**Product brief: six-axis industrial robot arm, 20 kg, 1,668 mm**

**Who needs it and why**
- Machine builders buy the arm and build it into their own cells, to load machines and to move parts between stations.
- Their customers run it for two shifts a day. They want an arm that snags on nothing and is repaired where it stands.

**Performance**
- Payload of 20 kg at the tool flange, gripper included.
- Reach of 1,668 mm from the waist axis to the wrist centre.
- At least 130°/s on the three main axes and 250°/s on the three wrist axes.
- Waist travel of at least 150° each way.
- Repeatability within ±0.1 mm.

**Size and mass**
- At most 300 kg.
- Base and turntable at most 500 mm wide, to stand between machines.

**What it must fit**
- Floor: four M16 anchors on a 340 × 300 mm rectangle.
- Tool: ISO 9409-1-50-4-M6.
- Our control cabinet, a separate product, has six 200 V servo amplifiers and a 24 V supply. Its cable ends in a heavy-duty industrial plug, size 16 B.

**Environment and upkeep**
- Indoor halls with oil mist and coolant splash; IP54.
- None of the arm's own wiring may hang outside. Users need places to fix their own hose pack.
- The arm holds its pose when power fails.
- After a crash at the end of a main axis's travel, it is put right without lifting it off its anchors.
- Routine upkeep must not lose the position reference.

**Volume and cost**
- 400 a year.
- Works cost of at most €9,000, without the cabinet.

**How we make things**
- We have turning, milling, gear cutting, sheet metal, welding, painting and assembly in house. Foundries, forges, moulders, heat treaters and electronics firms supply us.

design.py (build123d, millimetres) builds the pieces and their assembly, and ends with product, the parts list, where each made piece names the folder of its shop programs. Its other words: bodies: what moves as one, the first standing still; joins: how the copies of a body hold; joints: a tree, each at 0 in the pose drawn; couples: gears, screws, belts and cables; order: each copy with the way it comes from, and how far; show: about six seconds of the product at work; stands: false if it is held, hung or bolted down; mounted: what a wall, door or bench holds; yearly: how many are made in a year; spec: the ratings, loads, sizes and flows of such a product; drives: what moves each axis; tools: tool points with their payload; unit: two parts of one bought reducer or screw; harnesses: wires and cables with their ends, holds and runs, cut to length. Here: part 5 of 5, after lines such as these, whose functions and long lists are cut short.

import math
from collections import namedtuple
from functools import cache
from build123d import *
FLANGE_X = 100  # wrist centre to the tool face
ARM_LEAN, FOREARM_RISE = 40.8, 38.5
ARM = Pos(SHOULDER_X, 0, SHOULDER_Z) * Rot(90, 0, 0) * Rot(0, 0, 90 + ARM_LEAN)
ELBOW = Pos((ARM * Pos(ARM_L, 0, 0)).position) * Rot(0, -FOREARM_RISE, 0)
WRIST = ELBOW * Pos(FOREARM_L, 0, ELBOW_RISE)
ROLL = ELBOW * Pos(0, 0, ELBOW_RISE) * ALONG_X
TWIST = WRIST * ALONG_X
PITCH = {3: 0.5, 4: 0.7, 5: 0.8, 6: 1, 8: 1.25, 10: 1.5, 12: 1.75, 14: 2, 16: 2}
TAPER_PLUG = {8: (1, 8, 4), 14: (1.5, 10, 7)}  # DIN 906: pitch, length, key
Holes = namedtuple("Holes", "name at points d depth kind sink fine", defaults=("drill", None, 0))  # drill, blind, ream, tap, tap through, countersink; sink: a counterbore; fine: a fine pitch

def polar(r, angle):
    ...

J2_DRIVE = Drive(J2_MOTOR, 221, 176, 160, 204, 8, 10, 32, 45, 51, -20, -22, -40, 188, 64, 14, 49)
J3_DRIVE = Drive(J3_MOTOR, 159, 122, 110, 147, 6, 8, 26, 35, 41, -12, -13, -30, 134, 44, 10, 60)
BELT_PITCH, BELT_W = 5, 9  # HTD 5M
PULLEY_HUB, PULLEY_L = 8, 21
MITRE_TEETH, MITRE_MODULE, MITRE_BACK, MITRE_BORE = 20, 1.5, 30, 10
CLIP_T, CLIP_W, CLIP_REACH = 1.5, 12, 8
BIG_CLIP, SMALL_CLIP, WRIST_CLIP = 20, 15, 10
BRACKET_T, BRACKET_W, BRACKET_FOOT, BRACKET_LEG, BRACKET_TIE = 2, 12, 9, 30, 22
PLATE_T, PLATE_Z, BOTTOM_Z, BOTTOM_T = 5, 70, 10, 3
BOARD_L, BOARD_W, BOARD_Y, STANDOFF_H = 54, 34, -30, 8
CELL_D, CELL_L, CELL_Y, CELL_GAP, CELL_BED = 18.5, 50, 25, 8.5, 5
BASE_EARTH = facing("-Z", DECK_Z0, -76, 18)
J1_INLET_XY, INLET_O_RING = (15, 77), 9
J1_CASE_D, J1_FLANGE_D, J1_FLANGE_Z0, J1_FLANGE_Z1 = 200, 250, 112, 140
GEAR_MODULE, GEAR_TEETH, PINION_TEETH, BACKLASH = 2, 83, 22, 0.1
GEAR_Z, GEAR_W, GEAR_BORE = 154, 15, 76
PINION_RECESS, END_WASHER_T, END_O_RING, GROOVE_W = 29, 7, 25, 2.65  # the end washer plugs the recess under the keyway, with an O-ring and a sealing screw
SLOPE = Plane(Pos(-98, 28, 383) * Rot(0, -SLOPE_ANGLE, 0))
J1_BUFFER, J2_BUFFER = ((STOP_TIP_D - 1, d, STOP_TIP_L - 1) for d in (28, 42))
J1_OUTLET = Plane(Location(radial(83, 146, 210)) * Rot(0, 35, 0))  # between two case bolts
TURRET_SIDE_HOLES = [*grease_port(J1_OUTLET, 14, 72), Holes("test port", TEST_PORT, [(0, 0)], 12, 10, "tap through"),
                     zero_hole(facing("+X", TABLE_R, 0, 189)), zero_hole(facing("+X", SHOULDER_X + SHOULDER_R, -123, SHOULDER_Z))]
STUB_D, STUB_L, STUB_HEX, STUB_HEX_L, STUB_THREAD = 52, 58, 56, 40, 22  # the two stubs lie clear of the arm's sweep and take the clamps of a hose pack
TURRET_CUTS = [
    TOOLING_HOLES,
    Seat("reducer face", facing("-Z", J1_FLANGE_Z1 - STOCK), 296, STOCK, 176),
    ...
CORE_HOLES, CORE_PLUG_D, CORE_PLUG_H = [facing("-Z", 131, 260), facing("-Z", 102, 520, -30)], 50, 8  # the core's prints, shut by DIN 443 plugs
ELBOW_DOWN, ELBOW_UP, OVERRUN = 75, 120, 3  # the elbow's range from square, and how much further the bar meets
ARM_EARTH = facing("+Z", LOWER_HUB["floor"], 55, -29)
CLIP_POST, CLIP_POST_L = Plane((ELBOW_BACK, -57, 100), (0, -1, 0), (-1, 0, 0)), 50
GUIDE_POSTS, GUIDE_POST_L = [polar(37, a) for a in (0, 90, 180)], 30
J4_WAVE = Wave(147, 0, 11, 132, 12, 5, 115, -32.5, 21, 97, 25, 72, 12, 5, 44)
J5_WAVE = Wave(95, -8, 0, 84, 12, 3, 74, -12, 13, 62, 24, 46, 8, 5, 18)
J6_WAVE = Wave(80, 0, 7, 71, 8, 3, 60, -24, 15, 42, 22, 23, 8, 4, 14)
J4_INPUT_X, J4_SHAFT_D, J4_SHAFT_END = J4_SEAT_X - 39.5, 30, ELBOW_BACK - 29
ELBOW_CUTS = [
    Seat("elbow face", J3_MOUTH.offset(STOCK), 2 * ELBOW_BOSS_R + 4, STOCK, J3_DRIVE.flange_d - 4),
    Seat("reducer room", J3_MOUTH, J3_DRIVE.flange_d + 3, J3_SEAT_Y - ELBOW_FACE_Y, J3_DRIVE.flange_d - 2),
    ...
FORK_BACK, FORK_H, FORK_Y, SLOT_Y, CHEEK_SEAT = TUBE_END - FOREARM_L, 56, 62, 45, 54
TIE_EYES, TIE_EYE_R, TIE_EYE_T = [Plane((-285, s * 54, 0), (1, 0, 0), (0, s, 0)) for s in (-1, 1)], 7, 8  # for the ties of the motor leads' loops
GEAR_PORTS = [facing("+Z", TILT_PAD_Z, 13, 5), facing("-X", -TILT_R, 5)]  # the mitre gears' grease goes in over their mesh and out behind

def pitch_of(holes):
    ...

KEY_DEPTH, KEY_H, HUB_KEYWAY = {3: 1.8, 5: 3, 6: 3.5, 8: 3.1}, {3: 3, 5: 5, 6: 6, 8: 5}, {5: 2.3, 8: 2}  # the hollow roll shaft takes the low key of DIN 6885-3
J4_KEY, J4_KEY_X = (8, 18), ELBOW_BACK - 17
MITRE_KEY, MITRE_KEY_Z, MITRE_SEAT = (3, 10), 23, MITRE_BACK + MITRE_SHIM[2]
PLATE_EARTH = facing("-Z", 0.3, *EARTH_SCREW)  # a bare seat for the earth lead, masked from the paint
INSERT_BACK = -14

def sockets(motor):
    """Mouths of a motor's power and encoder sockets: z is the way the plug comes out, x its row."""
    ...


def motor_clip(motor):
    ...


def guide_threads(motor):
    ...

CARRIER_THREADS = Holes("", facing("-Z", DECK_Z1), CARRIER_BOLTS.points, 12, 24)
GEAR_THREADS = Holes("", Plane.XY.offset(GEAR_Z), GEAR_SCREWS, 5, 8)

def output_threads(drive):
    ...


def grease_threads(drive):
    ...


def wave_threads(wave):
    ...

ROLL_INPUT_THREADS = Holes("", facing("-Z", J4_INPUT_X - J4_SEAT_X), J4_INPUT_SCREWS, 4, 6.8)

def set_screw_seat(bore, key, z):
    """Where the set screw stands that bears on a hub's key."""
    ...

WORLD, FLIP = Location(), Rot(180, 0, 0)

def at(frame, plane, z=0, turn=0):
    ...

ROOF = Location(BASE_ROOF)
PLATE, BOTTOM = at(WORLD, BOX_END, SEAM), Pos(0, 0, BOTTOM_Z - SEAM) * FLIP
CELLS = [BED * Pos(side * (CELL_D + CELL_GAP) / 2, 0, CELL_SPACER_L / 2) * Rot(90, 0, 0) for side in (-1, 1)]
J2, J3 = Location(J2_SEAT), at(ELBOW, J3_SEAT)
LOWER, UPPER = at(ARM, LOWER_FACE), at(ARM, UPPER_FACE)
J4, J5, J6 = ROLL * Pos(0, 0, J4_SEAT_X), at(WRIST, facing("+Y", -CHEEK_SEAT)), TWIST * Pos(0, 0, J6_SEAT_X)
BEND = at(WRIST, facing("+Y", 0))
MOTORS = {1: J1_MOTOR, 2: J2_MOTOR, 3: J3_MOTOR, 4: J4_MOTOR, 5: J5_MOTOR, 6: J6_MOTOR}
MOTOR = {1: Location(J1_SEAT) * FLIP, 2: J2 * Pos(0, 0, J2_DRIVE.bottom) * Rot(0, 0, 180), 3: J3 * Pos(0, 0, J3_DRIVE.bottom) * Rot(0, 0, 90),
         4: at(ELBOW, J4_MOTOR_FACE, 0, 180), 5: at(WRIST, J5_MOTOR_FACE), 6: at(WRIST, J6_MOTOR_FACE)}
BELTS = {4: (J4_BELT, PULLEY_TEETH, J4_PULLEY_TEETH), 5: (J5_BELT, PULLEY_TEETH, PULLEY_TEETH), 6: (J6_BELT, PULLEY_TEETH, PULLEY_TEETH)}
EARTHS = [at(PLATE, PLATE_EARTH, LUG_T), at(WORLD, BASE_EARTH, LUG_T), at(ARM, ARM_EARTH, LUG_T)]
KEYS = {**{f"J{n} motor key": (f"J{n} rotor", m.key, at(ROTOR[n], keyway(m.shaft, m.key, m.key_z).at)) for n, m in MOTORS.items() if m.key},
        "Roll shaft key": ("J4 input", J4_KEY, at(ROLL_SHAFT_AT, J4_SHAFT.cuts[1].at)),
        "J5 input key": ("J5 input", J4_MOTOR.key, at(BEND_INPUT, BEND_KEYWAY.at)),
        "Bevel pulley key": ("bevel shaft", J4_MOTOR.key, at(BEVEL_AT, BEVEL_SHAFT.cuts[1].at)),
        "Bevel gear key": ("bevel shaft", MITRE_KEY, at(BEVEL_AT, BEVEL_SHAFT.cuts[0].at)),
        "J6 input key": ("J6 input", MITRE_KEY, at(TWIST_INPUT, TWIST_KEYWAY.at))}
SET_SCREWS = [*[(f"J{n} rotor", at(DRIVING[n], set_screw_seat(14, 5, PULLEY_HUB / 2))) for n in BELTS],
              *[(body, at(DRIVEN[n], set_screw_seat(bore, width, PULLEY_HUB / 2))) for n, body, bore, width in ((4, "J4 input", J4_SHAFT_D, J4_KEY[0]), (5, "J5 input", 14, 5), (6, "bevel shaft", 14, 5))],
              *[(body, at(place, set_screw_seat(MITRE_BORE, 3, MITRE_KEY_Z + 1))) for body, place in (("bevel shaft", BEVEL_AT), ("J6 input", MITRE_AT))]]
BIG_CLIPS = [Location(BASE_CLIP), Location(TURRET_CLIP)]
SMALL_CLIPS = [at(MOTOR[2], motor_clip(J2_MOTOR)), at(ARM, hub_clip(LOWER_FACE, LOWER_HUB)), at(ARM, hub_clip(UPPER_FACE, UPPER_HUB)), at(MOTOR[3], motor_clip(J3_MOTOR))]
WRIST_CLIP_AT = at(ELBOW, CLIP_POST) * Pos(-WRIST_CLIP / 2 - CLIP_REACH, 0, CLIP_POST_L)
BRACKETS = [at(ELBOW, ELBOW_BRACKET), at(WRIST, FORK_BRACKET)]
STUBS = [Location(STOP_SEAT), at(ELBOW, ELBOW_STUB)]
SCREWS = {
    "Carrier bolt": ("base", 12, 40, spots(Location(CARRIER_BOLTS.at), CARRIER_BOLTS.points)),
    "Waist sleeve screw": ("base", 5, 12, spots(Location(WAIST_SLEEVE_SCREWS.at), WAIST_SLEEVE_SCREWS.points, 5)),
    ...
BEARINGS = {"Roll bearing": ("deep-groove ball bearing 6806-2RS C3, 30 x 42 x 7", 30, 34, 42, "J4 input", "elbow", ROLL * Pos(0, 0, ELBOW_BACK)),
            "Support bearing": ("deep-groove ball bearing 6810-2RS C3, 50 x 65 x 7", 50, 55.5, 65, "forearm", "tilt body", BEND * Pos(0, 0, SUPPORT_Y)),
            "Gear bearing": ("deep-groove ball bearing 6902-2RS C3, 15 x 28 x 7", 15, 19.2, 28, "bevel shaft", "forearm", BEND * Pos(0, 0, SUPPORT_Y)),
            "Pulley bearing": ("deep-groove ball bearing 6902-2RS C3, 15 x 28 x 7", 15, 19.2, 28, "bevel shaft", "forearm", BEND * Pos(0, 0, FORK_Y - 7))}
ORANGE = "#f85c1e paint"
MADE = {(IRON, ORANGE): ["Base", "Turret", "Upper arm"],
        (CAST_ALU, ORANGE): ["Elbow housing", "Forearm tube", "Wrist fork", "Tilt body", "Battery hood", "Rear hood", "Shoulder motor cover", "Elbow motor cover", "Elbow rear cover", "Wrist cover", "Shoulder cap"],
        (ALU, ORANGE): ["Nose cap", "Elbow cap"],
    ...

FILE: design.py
# rating, grams, rated amps, phase wire
SERVOS = {1: ("130 flange, 2 kW, 9.5 N m, to 3500 rpm", 9000, 10, "AWG14"), 2: ("130 flange, splined hollow shaft, 3 kW, 14.3 N m, to 3500 rpm", 11500, 14, "AWG14"),
          3: ("100 flange, splined hollow shaft, 1.3 kW, 4.2 N m, to 5000 rpm", 5200, 7, "AWG16"), 4: ("60 flange, 400 W, 1.27 N m, to 6000 rpm", 1700, 2.6, "AWG20"),
          5: ("60 flange, 400 W, 1.27 N m, side sockets, to 6000 rpm", 1700, 2.6, "AWG20"), 6: ("60 flange, 200 W, 0.64 N m, to 6000 rpm", 1300, 1.6, "AWG22")}
CONNECTOR = "heavy-duty bulkhead connector size 16 B, two latches, with its flange gasket, modular: 20 contacts of 16 A, 17 of 10 A, 36 of 4 A, two earth terminals"
SEALING = ("Housing plug", "J2 grease plug", "J3 grease plug", "Pinion screw")
WAIST_RATIO, SHOULDER_RATIO, ELBOW_RATIO, ROLL_RATIO, BEND_RATIO, TWIST_RATIO = 36.75, 119, 141, 50, 100, 80


def point(frame, *xyz):
    return [round(v, 3) for v in (frame * Pos(*xyz or (0, 0, 0))).position]


def way(frame, *xyz):
    return [round(v, 6) for v in (frame * Pos(*xyz or (0, 0, 1))).position - frame.position]


def threads(*groups):
    return [{"male": False, "d": holes.d, "pitch": pitch_of(holes), "from": point(Location(holes.at), x, y, 0), "to": point(Location(holes.at), x, y, -holes.depth)} for holes in groups for x, y in holes.points]


def stud(d, pitch, length):
    return [{"male": True, "d": d, "pitch": pitch, "from": [0, 0, 0], "to": [0, 0, -length]}]


def bought(name, material, finish, grams, *tapped, **more):
    return {"bought": name, "material": material, "finish": finish, "grams": round(grams, 1), **({"threads": threads(*tapped)} if tapped else {}), **more}


def unit(name, parts):
    return {piece: bought(name, "alloy steel", "grey steel" if "case" in piece else "bright steel", *more) for piece, *more in parts}


def servo(n):
    motor, (rating, grams, _, _) = MOTORS[n], SERVOS[n]
    name = f"AC servo motor 200 V, {rating}, with 24 V holding brake and absolute encoder"
    clip, guide_screws = ([Holes("", motor_clip(motor), [(SMALL_CLIP / 2 + CLIP_REACH, 0)], 5, 9)], [guide_threads(motor)]) if motor.bore else ([], [])
    return {f"J{n} motor": bought(name, "steel", "black paint", 0.56 * grams),
            f"J{n} rotor": bought(name, "steel", "bright steel", 0.24 * grams, *[Holes("", Plane.XY.offset(motor.shaft_l), [(0, 0)], 6, 18)] * (n == 1)),
            f"J{n} brake": bought(name, "steel", "dark grey paint", 0.17 * grams, *clip),
            f"J{n} encoder": bought(name, "aluminium", "#a01818 paint", 0.03 * grams, *guide_screws)}


PIECES = {
    **{name: {"folder": name.lower().replace(" ", "_"), "material": material, "finish": finish} for (material, finish), names in MADE.items() for name in names},
    **{name: {"bought": f"ISO4762 M{size}x{length}", "finish": ORANGE if any(word in name for word in ("cover", "hood", "pointer", "Fork bolt")) else "blackened steel"}
       for name, (_, size, length, _) in SCREWS.items() if name not in SEALING},
    **{name: bought(f"sealing screw M{size} x {length}, socket head with a captive ring under it", "steel", ORANGE if name == "Housing plug" else "blackened steel", 0.006 * size**2 * (length + 2 * size),
                    threads=stud(size, PITCH[size], length)) for name, (_, size, length, _) in SCREWS.items() if name in SEALING},
    **{name: bought(f"parallel key DIN6885 A {w} x {KEY_H[w]} x {length}, steel C45", "steel", "bright steel", w * KEY_H[w] * length * 0.0074) for name, (_, (w, length), _) in KEYS.items()},
    **{f"{name} {part} ring": bought(sold, "bearing steel", "ground steel", outside * share) for name, (sold, _, _, outside, *_) in BEARINGS.items() for part, share in (("inner", 0.25), ("outer", 0.4))},
    **{name: piece for n in MOTORS for name, piece in servo(n).items()},
    **unit("hollow cycloidal reducer, size 100C, 36.75 to 1, 980 N m, with main bearings and seal", [("J1 reducer case", 9000), ("J1 reducer carrier", 9700, CARRIER_THREADS), ("J1 reducer input", 800, GEAR_THREADS)]),
    **unit("single-stage cycloidal reducer, 221 mm, hollow eccentric shaft, sealed, 119 to 1, 1200 N m, with main bearings",
           [("J2 reducer case", 5900), ("J2 reducer output", 9300, output_threads(J2_DRIVE), grease_threads(J2_DRIVE)), ("J2 reducer input", 550)]),
    **unit("single-stage cycloidal reducer, 159 mm, hollow eccentric shaft, sealed, 141 to 1, 412 N m, with main bearings",
           [("J3 reducer case", 2400), ("J3 reducer output", 3450, output_threads(J3_DRIVE), grease_threads(J3_DRIVE)), ("J3 reducer input", 400)]),
    **unit("strain wave reducer, hat type 32 with hollow input flange and crossed roller bearing for 580 N m of tilt, sealed, 50 to 1, 76 N m", [("J4 reducer case", 2800), ("J4 reducer output", 830, wave_threads(J4_WAVE)), ("J4 reducer input", 350, ROLL_INPUT_THREADS)]),
    **unit("strain wave reducer, high-torque cup unit 20 with input shaft and crossed roller bearing, sealed, 100 to 1, 52 N m", [("J5 reducer case", 640), ("J5 reducer output", 470, wave_threads(J5_WAVE)), ("J5 reducer input", 80)]),
    **unit("strain wave reducer, unit 17 with input shaft and crossed roller bearing, sealed, 80 to 1, 22 N m", [("J6 reducer case", 520), ("J6 reducer output", 160, wave_threads(J6_WAVE)), ("J6 reducer input", 60)]),
    **{f"J{n} belt": bought(f"timing belt round-tooth 5 mm, 9 wide, endless, {teeth * BELT_PITCH} long, {teeth} teeth", "rubber", "black rubber", 0.153 * teeth, flexible=True) for n, (teeth, _, _) in BELTS.items()},
    **{name: bought(f"timing pulley HTD 5M, 24 teeth, 9 mm belt, bore 14, keyway, {kind}", "aluminium 6061", "aluminium", 45, Holes("", set_screw_seat(14, 5, PULLEY_HUB / 2), [(0, 0)], 4, 4.7))
       for name, kind in (("Pulley", "two flanges"), ("Plain pulley", "no flanges"))},
    "Hollow pulley": bought("timing pulley HTD 5M, 36 teeth, 9 mm belt, bore 30, keyway 8 x 2 to DIN 6885-3, no flanges", "aluminium 6061", "aluminium", 78, Holes("", set_screw_seat(J4_SHAFT_D, J4_KEY[0], PULLEY_HUB / 2), [(0, 0)], 4, 4.7)),
    "Mitre gear": bought("spiral mitre bevel gear, module 1.5, 20 teeth, bore 10, keyway, hardened, one of a lapped pair", "steel", "blackened steel", 55, Holes("", set_screw_seat(MITRE_BORE, 3, MITRE_KEY_Z + 1), [(0, 0)], 4, 4.8)),
    "Needle bearing": bought("drawn cup needle bearing HK5025, 50 x 58 x 25", "bearing steel", "bright steel", 90),
    **{name: bought(f"rotary shaft seal {size}, type A, fkm", "rubber", "black rubber", grams)
       for name, size, grams in (("Pinion seal", "50 x 72 x 8", 37), ("Waist sleeve seal", "60 x 80 x 8", 40), ("Forearm seal", "130 x 150 x 10", 85))},
    **{f"J{n} O-ring": {"bought": f"ORING {d - 3.5:g}x2"} for n, d in ((1, J1_CASE_D), (2, J2_DRIVE.body_d), (3, J3_DRIVE.body_d))},
    "End washer O-ring": {"bought": f"ORING {END_O_RING}x2"},
    "Inlet O-ring": {"bought": f"ORING {INLET_O_RING}x2"},
    **{name: bought(f"taper screw plug DIN906 M{size}x{TAPER_PLUG[size][0]}, hexagon socket", "steel", "zinc steel", grams, threads=stud(size, *TAPER_PLUG[size][:2]))
       for name, size, grams in (("J1 grease plug", 14, 9), ("Wrist grease plug", 8, 2.4))},
    "Test plug": bought("hexagon head screw plug M12 x 10, with thread sealant", "steel", ORANGE, 23, threads=stud(12, PITCH[12], 10)),
    "Core plug": bought(f"core plug DIN443 {CORE_PLUG_D}, steel", "steel", ORANGE, 28),
    **{name: bought(f"buffer sleeve of polyurethane rubber, 90 Shore A, {bore} x {d} x {length}", "rubber", "black rubber", grams)
       for name, (bore, d, length), grams in (("Waist buffer", J1_BUFFER, 8), ("Shoulder buffer", J2_BUFFER, 27))},
    "Sleeve O-ring": {"bought": "ORING 60x2"},
    "Carrier O-ring": {"bought": "ORING 86x2"},
    # One eye does not carry the robot: for lifting, two more take the place of the housing plugs, under a sling of three legs.
    "Lifting eye": {**bought("eye bolt DIN580 M10, 230 kg, steel C15E", "steel", ORANGE, 110), "threads": [{"male": True, "d": 10, "pitch": 1.5, "from": [0, 0, 0], "to": [0, 0, -17]}]},
    "Standoff": {**bought("brass board spacer, hexagon 5.5, 8 high, with M3 stud and M3 hole", "brass", "brass", 1.7),
                 "threads": [{"male": True, "d": 3, "pitch": 0.5, "from": [0, 0, 0], "to": [0, 0, -6]}, {"male": False, "d": 3, "pitch": 0.5, "from": [0, 0, STANDOFF_H], "to": [0, 0, 2]}]},
    "Battery": bought("primary battery ER18505, 3.6 V, 4 Ah, with fuse, leads and plug", "steel", "#1f6fc0 plastic", 32),
    "Connector housing": bought(CONNECTOR, "aluminium", "grey paint", 190),
    "Connector insert": bought(CONNECTOR, "PC", "light grey plastic", 110),
    **{name: bought(f"P-clip DIN3016 {d} mm, steel band 12 wide, silicone lining to 200 C, M5", "steel", "zinc steel", 0.6 * d)
       for name, d in (("Large clip", BIG_CLIP), ("Small clip", SMALL_CLIP), ("Wrist clip", WRIST_CLIP))},
    "Clip post": bought(f"spacer sleeve 5.3 x 10 x {CLIP_POST_L}, steel", "steel", "zinc steel", 22),
    "Guide post": bought(f"spacer sleeve 4.3 x 8 x {GUIDE_POST_L}, steel", "steel", "zinc steel", 8.4),
    "Large dowel": {"bought": "ISO2338 8x20"},
    "Small dowel": {"bought": "ISO2338 5x12"},
    "Flange dowel": {"bought": "ISO2338 4x10"},
    "Set screw": {"bought": "ISO4026 M4x5"},
    "Washer": {"bought": "ISO7089 M4"},
    "Forearm washer": {"bought": "ISO7089 M8"},  # 300 HV
    "Fork washer": {"bought": "ISO7089 M6", "finish": ORANGE},  # 300 HV
    "Lock washer": bought("serrated lock washer DIN6798 A 5.3", "spring steel", "zinc steel", 0.3),
    "Mitre shim": bought("shim ring 10 x 16 x 0.5, steel, DIN 988", "steel", "bright steel", 0.5),
    "Keeper washer": bought("large plain washer ISO7093 M8, 8.4 x 24 x 2", "steel", "zinc steel", 6.2),
    "Elbow stop screw": {"bought": "ISO10642 M6x16"},
    "Cap screw": {"bought": "ISO10642 M4x12", "finish": ORANGE},
}
PIECES["Stop stub"]["threads"] = [{"male": True, "d": 16, "pitch": 2, "from": [0, 0, -4], "to": [0, 0, -STUB_THREAD]}]
for casting, cuts in (("Turret", TURRET_CUTS + TURRET_SIDE_HOLES), ("Elbow housing", ELBOW_CUTS)):
    PIECES[casting]["threads"] = [thread for cut in cuts if isinstance(cut, Holes) and "tap" in cut.kind for thread in threads(cut)]


def copies(*names):
    """Copies by name: a set of screws gives all of its own, a piece without a number its first."""
    return [copy for name in names for copy in ([f"{name}-{k + 1}" for k in range(len(SCREWS[name][3]))] if name in SCREWS else [name if name.rpartition("-")[2].isdigit() or name[0] == "@" else f"{name}-1"])]


def numbered(name, first, last):
    return [f"{name}-{k}" for k in range(first, last + 1)]


def stator(n):
    return f"J{n} motor", f"J{n} brake", f"J{n} encoder"


BODIES = {
    "base": copies("Base"),
    "turret": copies("Turret", "J1 reducer case", "J1 O-ring", "Needle bearing", "Pinion seal", "Waist sleeve seal", "Waist stop", "Waist buffer", "Rear hood", "Shoulder motor cover", "Lifting eye", "Stop stub-1",
                     "Shoulder motor flange", "J2 reducer case", "J2 O-ring", "Shoulder sleeve", "Large clip-2", "Small clip-1", "Motor guide-1", "Rear hood gasket", "Shoulder cover gasket",
                     "J1 grease plug-2", "Test plug", *numbered("Washer", 13, 15), *stator(1), *stator(2)),
    "upper arm": copies("Upper arm", "J2 reducer output", "J3 reducer output", "Shoulder cap", "Elbow cap", *numbered("Cap screw", 1, 6), *numbered("Hub guide", 1, 2),
                        *numbered("Small clip", 2, 3), *numbered("Large dowel", 2, 3), "Shoulder stop", "Shoulder buffer", "Keeper washer", "Elbow stop", *numbered("Elbow stop screw", 1, 2),
                        *numbered("Core plug", 1, 2), "Lock washer-3"),
    "elbow": copies("Elbow housing", "Elbow motor cover", "Elbow rear cover", "Stop stub-2", "Elbow motor flange", "J3 reducer case", "J3 O-ring", "Elbow sleeve", "Small clip-4", "Cable bracket-1",
                    "J4 reducer case", "Roll motor plate", "Forearm seal", "J4 belt", "Motor guide-2", "Elbow cover gasket", "Rear cover gasket", "Clip post", "Wrist clip",
                    "Roll sleeve", "Roll guide", *numbered("Guide post", 1, 3), *numbered("Washer", 1, 4), *numbered("Washer", 16, 21), *stator(3), *stator(4)),
    "forearm": copies("Forearm tube", "Roll pointer", "J4 reducer output", "Output ring", "Ring guide", "Wrist fork", "J5 reducer case", "Trunnion", "Cable bracket-2", "J5 belt", "J6 belt", *numbered("Wrist cover", 1, 2),
                      *numbered("Wrist cover gasket", 1, 2), *numbered("Wrist motor plate", 1, 2), *numbered("Small dowel", 1, 2), *numbered("Washer", 5, 12),
                      *numbered("Forearm washer", 1, 6), *numbered("Fork washer", 1, 8), *stator(5), *stator(6)),
    "tilt body": copies("Tilt body", "Clamp disc", "Twist pointer", "J5 reducer output", "J6 reducer case", "Nose cap", "Small dowel-3", *numbered("Wrist grease plug", 1, 2)),
    "flange": copies("Tool flange", "J6 reducer output", "Flange dowel"),
    "J1 input": copies("J1 reducer input", "Centre gear"),
    "J1 rotor": copies("J1 rotor", "Waist pinion", "End washer", "End washer O-ring"),
    "J2 rotor": copies("J2 rotor", "J2 reducer input"),
    "J3 rotor": copies("J3 rotor", "J3 reducer input"),
    "J4 input": copies("J4 reducer input", "Roll shaft", "Hollow pulley"),
    "J4 rotor": copies("J4 rotor", "Pulley-1"),
    "J5 input": copies("J5 reducer input", "Plain pulley-1"),
    "J5 rotor": copies("J5 rotor", "Pulley-2"),
    "J6 input": copies("J6 reducer input", "Mitre gear-2", "Mitre shim-2"),
    "bevel shaft": copies("Bevel shaft", "Mitre gear-1", "Mitre shim-1", "Plain pulley-2", "Pulley spacer"),
    "J6 rotor": copies("J6 rotor", "Pulley-3"),
}
for name, (body, *_) in {**SCREWS, **KEYS}.items():
    BODIES[body] += copies(name)
for k, (body, _) in enumerate(SET_SCREWS):
    BODIES[body].append(f"Set screw-{k + 1}")
for name, (*_, inner, outer, _) in BEARINGS.items():
    BODIES[inner] += copies(f"{name} inner ring")
    BODIES[outer] += copies(f"{name} outer ring")

# Seals, core plugs and dowels are sold oversize for their seats, and are drawn at the nominal size
# The wrist's dowels are pressed into the tilt body and the tool flange on the bench and slip into the reducers, whose bearings so take no pressing force.
PRESSED = [("Needle bearing", "Turret"), ("Pinion seal", "Turret"), ("Waist sleeve seal", "Turret"), ("Forearm seal", "Elbow housing"),
           ("Large dowel-1", "J1 reducer carrier"), ("Large dowel-2", "J2 reducer output"), ("Large dowel-3", "J3 reducer output"), ("Small dowel-1", "Output ring"), ("Small dowel-2", "Wrist fork"),
           ("Small dowel-3", "Tilt body"), ("Flange dowel", "Tool flange"), ("Core plug-1", "Upper arm"), ("Core plug-2", "Upper arm"),
           ("Waist buffer", "Waist stop"), ("Shoulder buffer", "Shoulder stop"),
           ("Shoulder sleeve", "Motor guide-1"), ("Elbow sleeve", "Motor guide-2"), ("Roll sleeve", "Roll guide"),
           ("Hub guide-1", "J2 reducer output"), ("Hub guide-2", "J3 reducer output"), ("Ring guide", "Output ring"),
           ("Roll bearing inner ring", "Roll shaft"), ("Support bearing inner ring", "Trunnion"), ("Gear bearing inner ring", "Bevel shaft"), ("Pulley bearing inner ring", "Bevel shaft")]

# ---------------------------------------------------------------- order of assembly
ABOVE, BELOW, NEAR, FAR = [0, 0, 1], [0, 0, -1], [0, -1, 0], [0, 1, 0]
AHEAD, BEHIND, OUT_OF_TURRET = way(ROLL), way(ROLL, 0, 0, -1), way(Location(SLOPE), 0, 0, 330)


def first(*names):
    return {"put": copies(*names)}


def put(side, travel, *names):
    return {"put": copies(*names), "from": side, "travel": travel}


def screw_in(name, extra=2):
    return put(way(SCREWS[name][3][0]), SCREWS[name][2] + extra, name)


def screw_round(name, washer):
    """The screws round the forearm and their washers, each brought in from its own side."""
    _, _, length, places = SCREWS[name]
    spokes = [(ROLL.inverse() * place).position for place in places]
    return [{"put": [f"{piece}-{k}"], "path": [way(place, 0, 0, travel), way(ROLL, spoke.X, spoke.Y, 0)]}
            for k, (place, spoke) in enumerate(zip(places, spokes), 1) for piece, travel in ((washer, 3), (name, length + 2))]


def key_in(name):
    return put(way(KEYS[name][2]), 10, name)


def set_screw_in(k):
    return put(way(SET_SCREWS[k - 1][1]), 8, f"Set screw-{k}")


def rings(name):
    return f"{name} inner ring", f"{name} outer ring"


def reducer(n):
    return f"J{n} reducer case", f"J{n} reducer output", f"J{n} reducer input"


def aside(name, side, travel, *steps):
    """A group that is built on the bench and then put in."""
    return {"group": name, "steps": list(steps)}, put(side, travel, f"@{name}")


def keyed_motor(n):
    return first(*stator(n), f"J{n} rotor"), key_in(f"J{n} motor key")


def liner(n, side, guide, sleeve):
    """A sleeve is pressed into its rear guide, and slid through the drive into the front one."""
    return (*aside(f"J{n} liner", side, 345, first(guide), put([-v for v in side], 20, sleeve)), put(side, 30, *numbered("Washer", 3 * n + 7, 3 * n + 9)), screw_in(f"J{n} guide screw"))


def cycloidal_drive(n, joint):
    return (*aside(f"J{n} drive", NEAR, 330, first(*stator(n), f"J{n} rotor"), put(NEAR, 60, f"{joint} motor flange"), screw_in(f"J{n} motor screw"),
                   *aside(f"J{n} reducer", NEAR, 70, first(*reducer(n)), put(FAR, 40, f"J{n} O-ring"), screw_in(f"J{n} grease plug"), put(NEAR, 40, f"Hub guide-{n - 1}"), put(NEAR, 20, f"Large dowel-{n}"))),
            screw_in(f"J{n} case bolt"), *liner(n, FAR, f"Motor guide-{n - 1}", f"{joint} sleeve"), put(FAR, 80, f"Small clip-{3 * n - 5}"), screw_in(f"J{n} clip screw"))


def earth(k, name):
    return put(way(EARTHS[k - 1]), 10, f"Lock washer-{k}"), screw_in(name)


def belt_drive(n, plate):
    out = way(MOTOR[n])
    return (*aside(f"J{n} motor", out, 150, *keyed_motor(n), put(out, 40, plate), screw_in(f"J{n} motor screw"), put(out, 30, f"Pulley-{n - 3}"), set_screw_in(n - 3)),
            put(out, 30, *numbered("Washer", 4 * n - 15, 4 * n - 12)), screw_in(f"J{n} plate screw"),
            {"put": copies(f"J{n} belt"), "in_place": "wound"})  # the endless belt is slid on with the motor pushed in, and tensioned in the plate's slots


def close(side, travel, seal, cover, fixing):
    return put(side, travel, seal), put(side, travel, cover), screw_in(fixing)


# The hub caps, the outlet blank, the tilt body's floor and the flanges of forearm and wrist are bedded in liquid sealant, and the gear rooms are greased; neither is drawn
# The J5 reducer's screws are only started until the trunnion is tight, so that the two bearings of that axis settle in line
ORDER = [
    first("Turret"), put(BELOW, 60, "Waist sleeve seal"), put(way(Location(J1_OUTLET)), 20, "J1 grease plug-2"), put(NEAR, 20, "Test plug"),
    put(ABOVE, 60, "Needle bearing"), put(ABOVE, 40, "Pinion seal"), put(way(BIG_CLIPS[1]), 30, "Large clip-2"), screw_in("Turret clip screw"), put(ABOVE, 30, "Lifting eye"),
    *aside("J1 reducer", BELOW, 80, first("J1 reducer case", "J1 reducer carrier", "J1 reducer input"), put(BELOW, 20, "Large dowel-1"), put(ABOVE, 40, "J1 O-ring"), put(ABOVE, 30, "Centre gear"), screw_in("Gear screw")),
    screw_in("J1 case bolt"),
    *aside("base", BELOW, 140, first("Base"), put(ABOVE, 20, "Carrier O-ring", "Inlet O-ring"), put(FAR, 20, "J1 grease plug-1"),
           put(BELOW, 50, "Large clip-1"), screw_in("Base clip screw")),
    screw_in("Carrier bolt"), put(BELOW, 20, "Sleeve O-ring"), put(BELOW, 210, "Waist sleeve"), screw_in("Waist sleeve screw"),
    *aside("waist stop", ABOVE, 165, first("Waist stop"), put(BELOW, 30, "Waist buffer")), screw_in("Waist keeper screw"),
    {"group": "J1 motor", "steps": [*keyed_motor(1), put(BELOW, 60, "Waist pinion"), *aside("end washer", BELOW, 40, first("End washer"), put(BELOW, 10, "End washer O-ring")), screw_in("Pinion screw", 30)]},
    {"put": ["@J1 motor"], "path": [[0, 0, 92], OUT_OF_TURRET]}, screw_in("J1 motor screw"),
    *cycloidal_drive(2, "Shoulder"),
    *aside("upper arm", NEAR, 70, first("Upper arm"), put(FAR, 20, "Core plug-1", "Core plug-2"), put(FAR, 50, "Shoulder stop"), put(FAR, 30, "Shoulder buffer"),
           put(FAR, 20, "Keeper washer"), screw_in("Shoulder keeper screw"), put(FAR, 20, "Elbow stop"), put(FAR, 20, *numbered("Elbow stop screw", 1, 2))),
    screw_in("J2 output bolt"), put(NEAR, 50, "Small clip-2", "Small clip-3"), screw_in("Arm clip screw"),
    *aside("elbow", FAR, 60, first("Elbow housing"), *cycloidal_drive(3, "Elbow"),
           *aside("J4 reducer", AHEAD, 340, first(*reducer(4)), put(BEHIND, 20, "Roll shaft"), screw_in("Roll shaft screw")), screw_in("J4 reducer screw"),
           put(BEHIND, 50, *rings("Roll bearing")), key_in("Roll shaft key"), put(BEHIND, 40, "Cable bracket-1"), screw_in("Elbow bracket screw"),
           *belt_drive(4, "Roll motor plate")[:-1], put(BEHIND, 40, "Hollow pulley"), set_screw_in(4), belt_drive(4, "Roll motor plate")[-1],
           *aside("output ring", AHEAD, 50, first("Output ring"), put(BEHIND, 40, "Ring guide"), put(AHEAD, 20, "Small dowel-1")), screw_in("Output ring screw"), put(AHEAD, 30, "Forearm seal"),
           put(BEHIND, 40, *numbered("Guide post", 1, 3)), *liner(4, BEHIND, "Roll guide", "Roll sleeve")),
    screw_in("J3 output bolt"), put(AHEAD, 30, "Forearm tube"), *screw_round("Forearm bolt", "Forearm washer"),
    *aside("wrist", AHEAD, 60, first("Wrist fork"), put(BEHIND, 20, "Small dowel-2"), put(BEHIND, 20, "Cable bracket-2"), screw_in("Fork bracket screw"),
           *aside("tilt body", AHEAD, 120, first("Tilt body"), put(NEAR, 20, "Small dowel-3"), *[put(way(at(WRIST, port)), 15, f"Wrist grease plug-{k}") for k, port in enumerate(GEAR_PORTS, 1)]),
           put(NEAR, 50, *reducer(5)), screw_in("J5 reducer screw"), put(FAR, 105, "Clamp disc"), screw_in("Tilt body screw"),
           *aside("trunnion", FAR, 70, first("Trunnion"), put(NEAR, 20, *rings("Support bearing")),
                  *aside("bevel shaft", NEAR, 70, first("Bevel shaft"), put(FAR, 70, *rings("Gear bearing")), put(NEAR, 30, "Mitre shim-1"), key_in("Bevel gear key"), put(NEAR, 30, "Mitre gear-1"), set_screw_in(7)),
                  put(FAR, 40, *rings("Pulley bearing")), put(FAR, 40, "Pulley spacer"), key_in("Bevel pulley key"), put(FAR, 30, "Plain pulley-2"), set_screw_in(6)),
           screw_in("Trunnion screw"), key_in("J5 input key"), put(NEAR, 30, "Plain pulley-1"), set_screw_in(5),
           *aside("J6 reducer", AHEAD, 70, first(*reducer(6)), put(BEHIND, 30, "Mitre shim-2"), key_in("J6 input key"), put(BEHIND, 30, "Mitre gear-2"), set_screw_in(8)),
           put(AHEAD, 30, "Nose cap"), screw_in("J6 reducer screw"), *aside("tool flange", AHEAD, 20, first("Tool flange"), put(BEHIND, 15, "Flange dowel")), screw_in("Tool flange screw"),
           *belt_drive(5, "Wrist motor plate-1"), *belt_drive(6, "Wrist motor plate-2")),
    *screw_round("Fork bolt", "Fork washer"),
    put(ABOVE, 20, *numbered("Standoff", 1, 4)), put(ABOVE, 20, "Battery board"), screw_in("Board screw"),
    put(ABOVE, 20, "Cell pad-1"), put(ABOVE, 20, "Cell spacer"), put(ABOVE, 30, "Battery-1", "Battery-2"), put(ABOVE, 20, "Cell pad-2"), put(ABOVE, 20, "Cell clamp"), screw_in("Cell clamp screw"),
    put(way(PLATE), 20, "Connector plate gasket"),
    *aside("connector plate", way(PLATE), 60, first("Connector plate"), put(way(PLATE), 30, "Connector housing", "Connector insert"), screw_in("Connector screw"), *earth(1, "Earth screw")),
    *earth(2, "Base earth screw"), *earth(3, "Arm earth screw"), put(BEHIND, 20, "Clip post"), put(BEHIND, 20, "Wrist clip"), screw_in("Wrist clip screw"),
    screw_in("Connector plate screw"), *close(BELOW, 30, "Bottom gasket", "Bottom plate", "Bottom plate screw"),
    put(ABOVE, 40, "Battery hood gasket"), *aside("battery hood", ABOVE, 60, first("Battery hood"), put([1, 0, 0], 10, "Outlet blank"), screw_in("Blank screw")), screw_in("Battery hood screw", 40),
    *close(way(Location(SLOPE)), 110, "Rear hood gasket", "Rear hood", "Rear hood screw"),
    *close(FAR, 145, "Shoulder cover gasket", "Shoulder motor cover", "Shoulder cover screw"), screw_in("Housing plug"),
    put(NEAR, 50, "Shoulder cap", "Elbow cap"), put(NEAR, 15, *numbered("Cap screw", 1, 6)),
    *close(FAR, 110, "Elbow cover gasket", "Elbow motor cover", "Elbow cover screw"), *close(BEHIND, 90, "Rear cover gasket", "Elbow rear cover", "Rear cover screw"),
    *close(NEAR, 40, "Wrist cover gasket-1", "Wrist cover-1", "Near cover screw"), *close(FAR, 40, "Wrist cover gasket-2", "Wrist cover-2", "Far cover screw"),
    put(NEAR, 10, "Roll pointer"), screw_in("Roll pointer screw"), put(way(WRIST), 25, "Twist pointer"), screw_in("Twist pointer screw"),
    *[put(way(place), 25, f"Stop stub-{k + 1}") for k, place in enumerate(STUBS)],
]


# ---------------------------------------------------------------- wiring
# The cabinet is left out: every rail comes in at X1, the heavy-duty connector on the base.
#   200 V three-phase from six servo amplifiers: 10, 14, 7, 2.6, 2.6 and 1.6 A, three times that for seconds; U, V, W and PE to each power plug
#   24 V from the cabinet's six brake outputs, 0.8 A each at most: a pair to each power plug; without it the brakes close
#   5 V and serial data from each amplifier's encoder input, 0.15 A: two twisted pairs of a screened cable to each encoder plug
#   3.6 V from two lithium cells, through the battery board, which keeps the turn count: the third pair of that cable, which it enters in the base's box
#   Each screen has a contact of its own in X1, in every plug pair and in the encoder's plug.
#   Earth goes to each motor, and by leads of their own to the connector plate, the base and the upper arm.
#   A tool's air and signals run outside, in the user's hose pack, on the two stubs, the upper arm's bosses and the elbow's valve pad.
#   The stop button on the cabinet and pendant opens the contactors before the amplifiers and drops the brake rail.
def plug_end(n, socket):
    mouth, plug = socket
    frame = at(MOTOR[n], mouth)
    return {"on": f"J{n} motor-1", "by": plug, "at": point(frame), "out": way(frame), "row": way(frame, 1, 0, 0), "keyed": "by length and marked with the axis",
            **({"after": f"J{n} motor screw-1"} if n > 3 else {})}  # the small motors are plugged before they go in


def clipped(copy, frame, d):
    return {"by": copy, "at": point(frame, 0, 0, d / 2 + CLIP_T), "along": way(frame, 0, 1, 0)}


def tied(k):
    return {"tie": f"Cable bracket-{k}", "at": point(BRACKETS[k - 1], BRACKET_FOOT + 4.7, 0, BRACKET_TIE), "along": way(BRACKETS[k - 1])}


def led(frame, *places):
    return [point(frame, *xyz) for xyz in places]


# The plug pairs: name, housing, and what each carries. Those in the turret free the upper arm's harness; those behind the elbow, the wrist's.
TURRET_PAIRS = {"elbow_power": ("Mini-Fit 2x4", ["power3", "earth"]), "roll_power": ("Micro-Fit 2x3", ["power4"]), "outer_power": ("Micro-Fit 2x6", ["power5", "power6"]),
                "elbow_signal": ("Micro-Fit 2x7", ["encoder3", "encoder4"]), "outer_signal": ("Micro-Fit 2x7", ["encoder5", "encoder6"])}
# The wrist's are at most 15 across, and their tails differ by more than a plug's length, so they pass the roll sleeve in single file.
WRIST_PAIRS = {"bend_power": ("Micro-Fit 2x3", ["power5"]), "twist_power": ("Micro-Fit 2x3", ["power6"]),
               "bend_signal": ("Micro-Fit 2x4", ["encoder5"]), "twist_signal": ("Micro-Fit 2x4", ["encoder6"])}
TURRET_PAIR_STEP, WRIST_PAIR_STEP = Vector(14, 0, 0), Vector(13, 0, -10)
TURRET_PAIRS_AT = Location(Plane((36, 62, 497), (0, 0, 1), (0.4, 1, 0)))  # z toward the shoulder, x along their stack
WRIST_PAIRS_AT = ELBOW * Location(Plane((-142, 0, 56), (0, 0, -1), (0, -1, 0)))
ENCODER_CORES = [("5V", "red", 0.15), ("0V", "black", 0.15), ("DATA_P", "blue", 0.02), ("DATA_N", "violet", 0.02), ("BAT", "pink", 0.001), ("GND", "grey", 0.001), ("SCREEN", "drain", 0)]
JACKET_END = {"by": "strip", "at": [-262, 0, 64], "along": [-1, 0, 0.25]}


def pins(lead, count, pairs):
    """The end at which a motor's lead arrives, and its pins there: one of the plug pairs, or else the motor's own plug."""
    name, before = next(((name, count * leads.index(lead)) for name, (_, leads) in pairs.items() if lead in leads), (lead, 0))
    return name, range(before + 1, before + count + 1)


def motor_wires(n, start, end):
    """Phases, earth and brake pair of a motor, between the plug pairs start and end; without start, from X1."""
    _, _, amps, size = SERVOS[n]
    brake = "AWG16" if n < 3 else "AWG24"
    leads = [(f"U{n}", size, "red", amps), (f"V{n}", size, "white", amps), (f"W{n}", size, "black", amps), ("PE", size, "green-yellow", 0),
             (f"BRAKE{n}", brake, "orange", 0.8 if n < 4 else 0.3), (f"BRAKE{n}_0V", brake, "blue", 0.8 if n < 4 else 0.3)]
    a, pins_a = pins(f"power{n}", 6, start) if start else ("X1", (3 * n - 2, 3 * n - 1, 3 * n, 18 + n, 23 + 2 * n, 24 + 2 * n))
    b, pins_b = pins(f"power{n}", 6, end)
    return [[net, f"{a}.{i}", f"{b}.{k}", f"{wire} {colour} flex PTFE 600 V", load] for (net, wire, colour, load), i, k in zip(leads, pins_a, pins_b)]


def encoder_net(n, core):
    return {"BAT": f"BAT{n}", "GND": "GND"}.get(core, f"ENC{n}_{core}")


def encoder_cable(n, start, end):
    a, pins_a = pins(f"encoder{n}", 7, start) if start else ("jackets", range(7 * n - 6, 7 * n + 1))
    b, pins_b = pins(f"encoder{n}", 7, end)
    return {"kind": "3x2x0.14 screened robot cable", "d": 4, "from": a, "to": b,
            "cores": [[encoder_net(n, core), str(i), str(k), colour, load] for (core, colour, load), i, k in zip(ENCODER_CORES, pins_a, pins_b)]}


def encoder_tails(n):
    """Where an encoder cable's jacket ends in the base's box, its battery pair goes to the board and the rest to X1."""
    ends = [*[f"X1.{32 + 5 * n + k}" for k in range(1, 5)], f"backup.{2 * n - 1}", f"backup.{2 * n}", f"X1.{37 + 5 * n}"]
    return [[encoder_net(n, core), end, f"jackets.{7 * n - 7 + k}", f"0.14 mm2 {colour.replace('drain', 'white')}", load] for k, ((core, colour, load), end) in enumerate(zip(ENCODER_CORES, ends), 1)]


def keep_alive_pair(n):
    end, _ = pins(f"encoder{n}", 7, WRIST_PAIRS)
    return [[encoder_net(n, core), f"{end}.{k}", f"keep_alive.{2 * n + k - 10}", f"AWG28 {colour} PTFE", load] for k, (core, colour, load) in enumerate(ENCODER_CORES, 1) if core in ("BAT", "GND")]


def motor_plugs(*axes):
    return {f"{kind}{n}": plug_end(n, socket) for n in axes for kind, socket in zip(("power", "encoder"), sockets(MOTORS[n]))}


def pair_halves(pairs, frame, step, body, side, other):
    """One half of each plug pair in a stack; side: 1 toward the tool, -1 toward the base."""
    return {name: {"by": plug, "body": body, "mates": f"{other}.{name}", "at": point(frame, *step * (k - (len(pairs) - 1) / 2)), "out": way(frame, 0, 0, side), "row": way(frame, 0, 1, 0),
                   "keyed": "by colour and marked with the axes"} for k, (name, (plug, _)) in enumerate(pairs.items())}


def small_clip(k):
    return clipped(f"Small clip-{k}", SMALL_CLIPS[k - 1], SMALL_CLIP)


# Through the joints the fine-stranded wires and the thin torsion cables lie loose and greased, without a braid, so that each twists by itself, and they are clamped untwisted at mid-range.
# On the straight stretch along each axis alone that makes 466, 377, 428 and 311 degrees a metre each way; the cables bear 500, the wires over 1000.
# All plugs pass the sleeves one after another, so the harnesses go in finished and tested, and the J2 or J3 motor is drawn off over them.
# Under each clip the bundle is built up with silicone tape until the clip squeezes it; the tape is not drawn
# Clips, earth screws and the connector plate stand before them in the order, but are tightened after them
HARNESSES = [
    {"name": "Base", "after": "Connector plate screw-1",
     "ends": {"X1": {"on": "Connector housing-1", "drawn": "Connector insert-1", "by": "heavy-duty 75", "at": point(PLATE, 0, 0, PLATE_T + INSERT_BACK), "out": [1, 0, 0], "amps": 16, "mm2": 2.5, "fitted_in_place": True},
              "earth": {"on": "Earth screw-1", "by": "ring M5", "at": point(at(PLATE, PLATE_EARTH)), "out": BELOW, "row": [1, 0, 0]},
              "base_earth": {"on": "Base earth screw-1", "by": "ring M5", "at": point(Location(BASE_EARTH)), "out": [-1, 0, 0], "row": BELOW},
              "backup": {"board": "Battery board-1", "ref": "J3", "fitted_in_place": True}, "jackets": JACKET_END,
              **motor_plugs(1, 2), **pair_halves(TURRET_PAIRS, TURRET_PAIRS_AT, TURRET_PAIR_STEP, "turret", -1, "Arm")},
     "holds": {name: clipped(f"Large clip-{k}", frame, BIG_CLIP) for k, (name, frame) in enumerate(zip(("base", "turret"), BIG_CLIPS), 1)},
     "runs": [["X1", 60, "jackets"],
              {"via": ["jackets", 150, *led(WORLD, (-205, 0, 35)), "base"], "cover": "braid"},
              ["X1", 95, *led(WORLD, (-296, 24, 58), (-308, 48, 58)), "earth"],
              {"via": ["backup", 180, *led(ROOF, (0, -36, 36), (0, -12, 34), (0, -7, 10), (0, -7, -16)), *led(WORLD, (-286, -10, 90)), "jackets"], "cover": "twisted"},
              ["base", 60, "base_earth"],
              ["base", 540, *led(WORLD, (-70, 0, 26), (-25, 0, 31), (0, 0, 70), (0, 0, 200), (0, 0, 360)), "turret"],
              {"via": ["turret", 175, *led(WORLD, (-6, 6, 462), (-20, 18, 456), (-27, 17, 400)), "power1"], "cover": "sleeve"},
              ["turret", 215, *led(WORLD, (-4, 10, 467), (-16, 38, 469), (-29, 47, 410)), "encoder1"],
              {"via": ["turret", 190, *led(WORLD, (8, -12, 475), (50, -24, 505), (83, 10, 513)), "power2"], "cover": "sleeve"},
              ["turret", 225, *led(WORLD, (6, -12, 485), (50, -26, 530), (85, 10, 540)), "encoder2"],
              *[["turret", length, name] for name, length in zip(TURRET_PAIRS, (85, 95, 105, 115, 130))]],
     "wires": [*[wire for n in MOTORS for wire in motor_wires(n, None, TURRET_PAIRS) + encoder_tails(n)], ["PE", "X1.74", "earth.1", "2.5 mm2 green-yellow"],
               ["PE", "X1.75", "base_earth.1", "AWG14 green-yellow PTFE"], ["PE", "X1.37", "elbow_power.7", "AWG16 green-yellow flex PTFE"]],
     "cables": [encoder_cable(n, None, TURRET_PAIRS) for n in MOTORS]},
    {"name": "Arm", "after": "Connector plate screw-1",
     "ends": {**pair_halves(TURRET_PAIRS, TURRET_PAIRS_AT, TURRET_PAIR_STEP, "turret", 1, "Base"), **motor_plugs(3, 4), **pair_halves(WRIST_PAIRS, WRIST_PAIRS_AT, WRIST_PAIR_STEP, "elbow", -1, "Wrist"),
              "arm_earth": {"on": "Arm earth screw-1", "by": "ring M5", "at": point(at(ARM, ARM_EARTH)), "out": way(ARM, *polar(1, 35), 0), "row": way(ARM)},
              # This plug is parked under the tie, behind the elbow's rear cover. A spare cell on it keeps the counts of axes 3 to 6 while the turret's plug pairs are parted.
              "keep_alive": {"on": "Cable bracket-1", "by": "JST PHD 8", "at": point(BRACKETS[0], BRACKET_FOOT - BRACKET_T - 3, 0, BRACKET_TIE), "out": way(BRACKETS[0]), "row": FAR}},
     "holds": {"shoulder": small_clip(1), "arm foot": small_clip(2), "arm head": small_clip(3), "elbow": small_clip(4), "rear": tied(1)},
     "runs": [*[[name, length, "shoulder"] for name, length in zip(TURRET_PAIRS, (115, 105, 100, 95, 95))],
              ["shoulder", 595, *led(J2, (-82, 0, -274), (-70, 0, -304), (-40, 0, -316), (-10, 0, -304), (2, 0, -272), (0, 0, -100), (0, 0, 30)), *led(ARM, (10, 0, 145), (40, 0, 156)), "arm foot"],
              ["arm foot", 125, *led(ARM, (100, -8, 153), (118, -10, 154), (108, -10, 162), (90, -9, 162)), "arm_earth"],
              {"via": ["arm foot", 657, *led(ARM, (110, 3, 156), (195, 18, 156), (400, 0, 152), (570, 0, 130), (630, 0, 120)), "arm head"], "cover": "braid"},
              ["arm head", 470, *led(UPPER, (37, 0, 120), (9, 0, 109)), *led(J3, (0, 0, 20), (0, 0, -90), (0, -2, -201), (0, 8, -229), (0, 35, -240), (0, 61, -229), (0, 71, -202)), "elbow"],
              ["elbow", 58, "power3"],
              ["elbow", 57, "encoder3"],
              ["elbow", 115, *led(ELBOW, (-4, 68, 78), (-22, 42, 75)), "power4"],
              ["elbow", 110, *led(ELBOW, (-2, 68, 82), (-20, 42, 90)), "encoder4"],
              {"via": ["elbow", 165, *led(ELBOW, (-6, 76, 82), (-36, 56, 106), (-76, 52, 120)), "rear"], "cover": "braid"},
              ["rear", 70, *led(ELBOW, (-130, 54, 122), (-138, 56, 131), (-128, 54, 138)), "keep_alive"],
              *[["rear", length, *led(ELBOW, (-134, 52, 116), (-144, y, z)), name] for name, (length, y, z) in zip(WRIST_PAIRS, ((115, 36, 84), (120, 44, 74), (130, 52, 66), (140, 58, 56)))]],
     "wires": [*[wire for n in (3, 4, 5, 6) for wire in motor_wires(n, TURRET_PAIRS, WRIST_PAIRS)], ["PE", "elbow_power.7", "arm_earth.1", "AWG16 green-yellow flex PTFE"],
               *[wire for n in (3, 4, 5, 6) for wire in keep_alive_pair(n)]],
     "cables": [encoder_cable(n, TURRET_PAIRS, WRIST_PAIRS) for n in (3, 4, 5, 6)]},
    {"name": "Wrist", "after": "Connector plate screw-1",  # it is plugged and tied in the fork on the bench, and fed through the forearm as the wrist goes on
     "ends": {**pair_halves(WRIST_PAIRS, WRIST_PAIRS_AT, WRIST_PAIR_STEP, "elbow", 1, "Arm"), **motor_plugs(5, 6)},
     "holds": {"post": clipped("Wrist clip-1", WRIST_CLIP_AT, WRIST_CLIP), "fork": {**tied(2), "after": "Fork bracket screw-1"},
               **{name: {"tie": "Wrist fork-1", "at": point(at(WRIST, eye), TIE_EYE_R + 4.7, 0, -TIE_EYE_T / 2), "along": way(WRIST), "after": "J6 belt-1"} for name, eye in zip(("bend loop", "twist loop"), TIE_EYES)}},
     "runs": [*[[name, length, *led(ELBOW, (-143, y, z)), "post"] for name, (length, y, z) in zip(WRIST_PAIRS, ((42, -42, 82), (65, -40, 69), (86, -40, 58), (110, -38, 44)))],
              ["post", 695, *led(ELBOW, (-148, -41, 122), (-154, -24, 138), (-145, -5, 140)), *led(ROLL, (0, 0, -120), (0, 0, 50), (0, 0, 212), (0, 0, 320)), "fork"],
              # With its loop's tie cut, each motor comes clear of the fork on its leads, and is plugged outside.
              {"via": ["fork", 150, *led(WRIST, (-318, 2, -2), (-290, 4, -16), (-274, -14, -31), (-272, -40, -24)), "bend loop"], "cover": "sleeve"},
              {"via": ["bend loop", 100, *led(WRIST, (-276, -40, 24), (-272, -16, 35)), "power5"], "cover": "sleeve"},
              ["bend loop", 78, *led(WRIST, (-273, -42, 24)), "encoder5"],
              {"via": ["fork", 140, *led(WRIST, (-318, 2, 4), (-290, 2, 18), (-274, 18, 31), (-272, 40, 24)), "twist loop"], "cover": "sleeve"},
              {"via": ["twist loop", 135, *led(WRIST, (-264, 46, -30), (-236, 30, -39), (-200, 19, -38)), "power6"], "cover": "sleeve"},
              ["twist loop", 145, *led(WRIST, (-266, 40, -28), (-238, 14, -39), (-200, 1, -38)), "encoder6"]],
     "wires": [wire for n in (5, 6) for wire in motor_wires(n, WRIST_PAIRS, {})],
     "cables": [encoder_cable(n, WRIST_PAIRS, {}) for n in (5, 6)]},
    *[{"name": f"Cell {k} lead", "after": "Cell clamp screw-1",
       "ends": {"cell": {"on": f"Battery-{k}", "by": "lead", "at": point(cell, 0, 4, CELL_L / 2), "out": way(cell), "row": [1, 0, 0], "pitch": 2},
                "plug": {"board": "Battery board-1", "ref": f"J{k}", "keyed": "alike: either cell goes on either socket"}},
       "runs": [["cell", 42, *led(cell, (0, 14, CELL_L / 2 + 8), (0, 22, CELL_L / 2 + 15)), "plug"]],
       "wires": [[f"CELL{k}", "cell.1", "plug.1", "AWG26 red", 0.006], ["GND", "cell.2", "plug.2", "AWG26 black", 0.006]]} for k, cell in enumerate(CELLS, 1)],
]


def hinge(name, on, moves, frame, span=None, axis=None):
    return {"name": name, "type": "hinge", "on": on, "moves": moves, "at": point(frame), "axis": axis or way(frame), **({"range": span} if span else {})}


ELBOW_POSE = ARM_LEAN - FOREARM_RISE  # down from square
product = {
    "name": "Six-axis industrial robot arm, 20 kg, 1668 mm",
    "yearly": 400,
    "pieces": PIECES,
    "bodies": BODIES,
    "joins": [[*copies(a, b), "press"] for a, b in PRESSED],
    "joints": [
        hinge("waist", "base", "turret", Pos(0, 0, J1_FLANGE_Z0), [-170, 170]),  # the stop pin's sleeve meets the base's lug 1.3 degrees further on
        hinge("shoulder", "turret", "upper arm", J2, [ARM_LEAN - 85, ARM_LEAN + 148], FAR),  # the stop pin's sleeve meets a rib of the turret 8 degrees further back and 7 further forward
        hinge("elbow", "upper arm", "elbow", J3, [-ELBOW_UP - ELBOW_POSE, ELBOW_DOWN - ELBOW_POSE], FAR),
        hinge("forearm roll", "elbow", "forearm", J4, [-175, 175]),
        hinge("wrist bend", "forearm", "tilt body", BEND, [-125, 125]),
        hinge("flange twist", "tilt body", "flange", J6, [-360, 360]),
        hinge("J1 input", "turret", "J1 input", Pos(0, 0, GEAR_Z)),
        hinge("J4 input", "elbow", "J4 input", J4),
        hinge("J5 input", "forearm", "J5 input", J5),
        hinge("J6 input", "tilt body", "J6 input", J6),
        hinge("bevel shaft", "tilt body", "bevel shaft", BEND * Pos(0, 0, SLOT_Y)),  # its bearings are in the fork, but its turn is counted from the tilt body, on the same axis
        *[hinge(f"J{n} rotor", on, f"J{n} rotor", MOTOR[n], axis=axis)
          for n, on, axis in ((1, "turret", ABOVE), (2, "turret", FAR), (3, "elbow", FAR), (4, "elbow", AHEAD), (5, "forearm", FAR), (6, "forearm", FAR))],
    ],
    "couples": [
        {"follows": "J1 input", "drive": "waist", "ratio": -WAIST_RATIO, "between": copies("J1 reducer input", "J1 reducer carrier"), "unit": True},
        {"follows": "J1 rotor", "drive": "J1 input", "ratio": -GEAR_TEETH / PINION_TEETH, "between": copies("Waist pinion", "Centre gear")},
        {"follows": "J2 rotor", "drive": "shoulder", "ratio": -SHOULDER_RATIO, "between": copies("J2 reducer input", "J2 reducer output"), "unit": True},
        {"follows": "J3 rotor", "drive": "elbow", "ratio": ELBOW_RATIO, "between": copies("J3 reducer input", "J3 reducer output"), "unit": True},
        {"follows": "J4 input", "drive": "forearm roll", "ratio": -ROLL_RATIO, "between": copies("J4 reducer input", "J4 reducer output"), "unit": True},
        {"follows": "J4 rotor", "drive": "J4 input", "between": copies("Pulley-1", "Hollow pulley"), "belt": "J4 belt-1"},
        {"follows": "J5 input", "drive": "wrist bend", "ratio": -BEND_RATIO, "between": copies("J5 reducer input", "J5 reducer output"), "unit": True},
        {"follows": "J5 rotor", "drive": "J5 input", "between": copies("Pulley-2", "Plain pulley-1"), "belt": "J5 belt-1"},
        {"follows": "J6 input", "drive": "flange twist", "ratio": -TWIST_RATIO, "between": copies("J6 reducer input", "J6 reducer output"), "unit": True},
        {"follows": "bevel shaft", "drive": "J6 input", "ratio": -1, "between": copies("Mitre gear-1", "Mitre gear-2")},
        {"follows": "J6 rotor", "drive": "bevel shaft", "between": copies("Pulley-3", "Plain pulley-2"), "belt": "J6 belt-1"},
    ],
    # Each rating is the lesser of the reducer's and of the motor's through the gearing, with its losses; the motors give three times their rated torque for seconds.
    # The motors that hold the arm up are counted at 85% in their closed housings: 14.3 x 0.85 x 119 x 0.8 at the shoulder, 4.2 x 0.85 x 141 x 0.8 at the elbow.
    "drives": [{"joint": joint, "by": copies(f"J{n} motor", f"J{n} rotor"), "rated": rated, "peak": peak, "speed": speed, "brake": True, **({"with": "wrist bend"} if n == 6 else {})}
               for n, joint, rated, peak, speed in ((1, "waist", 980, 2450, 150), (2, "shoulder", 1155, 3000, 150), (3, "elbow", 402, 1030, 170),
                                                    (4, "forearm roll", 64, 190, 300), (5, "wrist bend", 52, 107, 300), (6, "flange twist", 22, 43, 400))],
    "tools": [{"on": "Tool flange-1", "at": point(TWIST, 0, 0, FLANGE_X), "payload_kg": 20}],
    "harnesses": HARNESSES,
    "order": ORDER,
    "show": [{"move": {"waist": -35, "shoulder": 60, "elbow": -10, "wrist bend": 78}, "seconds": 1.2},
             {"move": {"shoulder": 88, "elbow": -4, "wrist bend": 44, "flange twist": 90}, "seconds": 0.7},
             {"move": {"shoulder": 50, "elbow": -15, "wrist bend": 93}, "seconds": 0.7},
             {"move": {"waist": 95, "shoulder": 72, "elbow": -35, "forearm roll": 90, "wrist bend": -45, "flange twist": -180}, "seconds": 1.6},
             {"move": {"waist": 0, "shoulder": 0, "elbow": 0, "forearm roll": 0, "wrist bend": 0, "flange twist": 0}, "seconds": 1.8}],
    "stands": False,
    "mounted": ["Base-1"],  # anchored to the floor, behind an interlocked fence
    "spec": {"grams": 260000, "volts": 200, "mates": [["Tool flange-1", "PCD 50"]]},
}
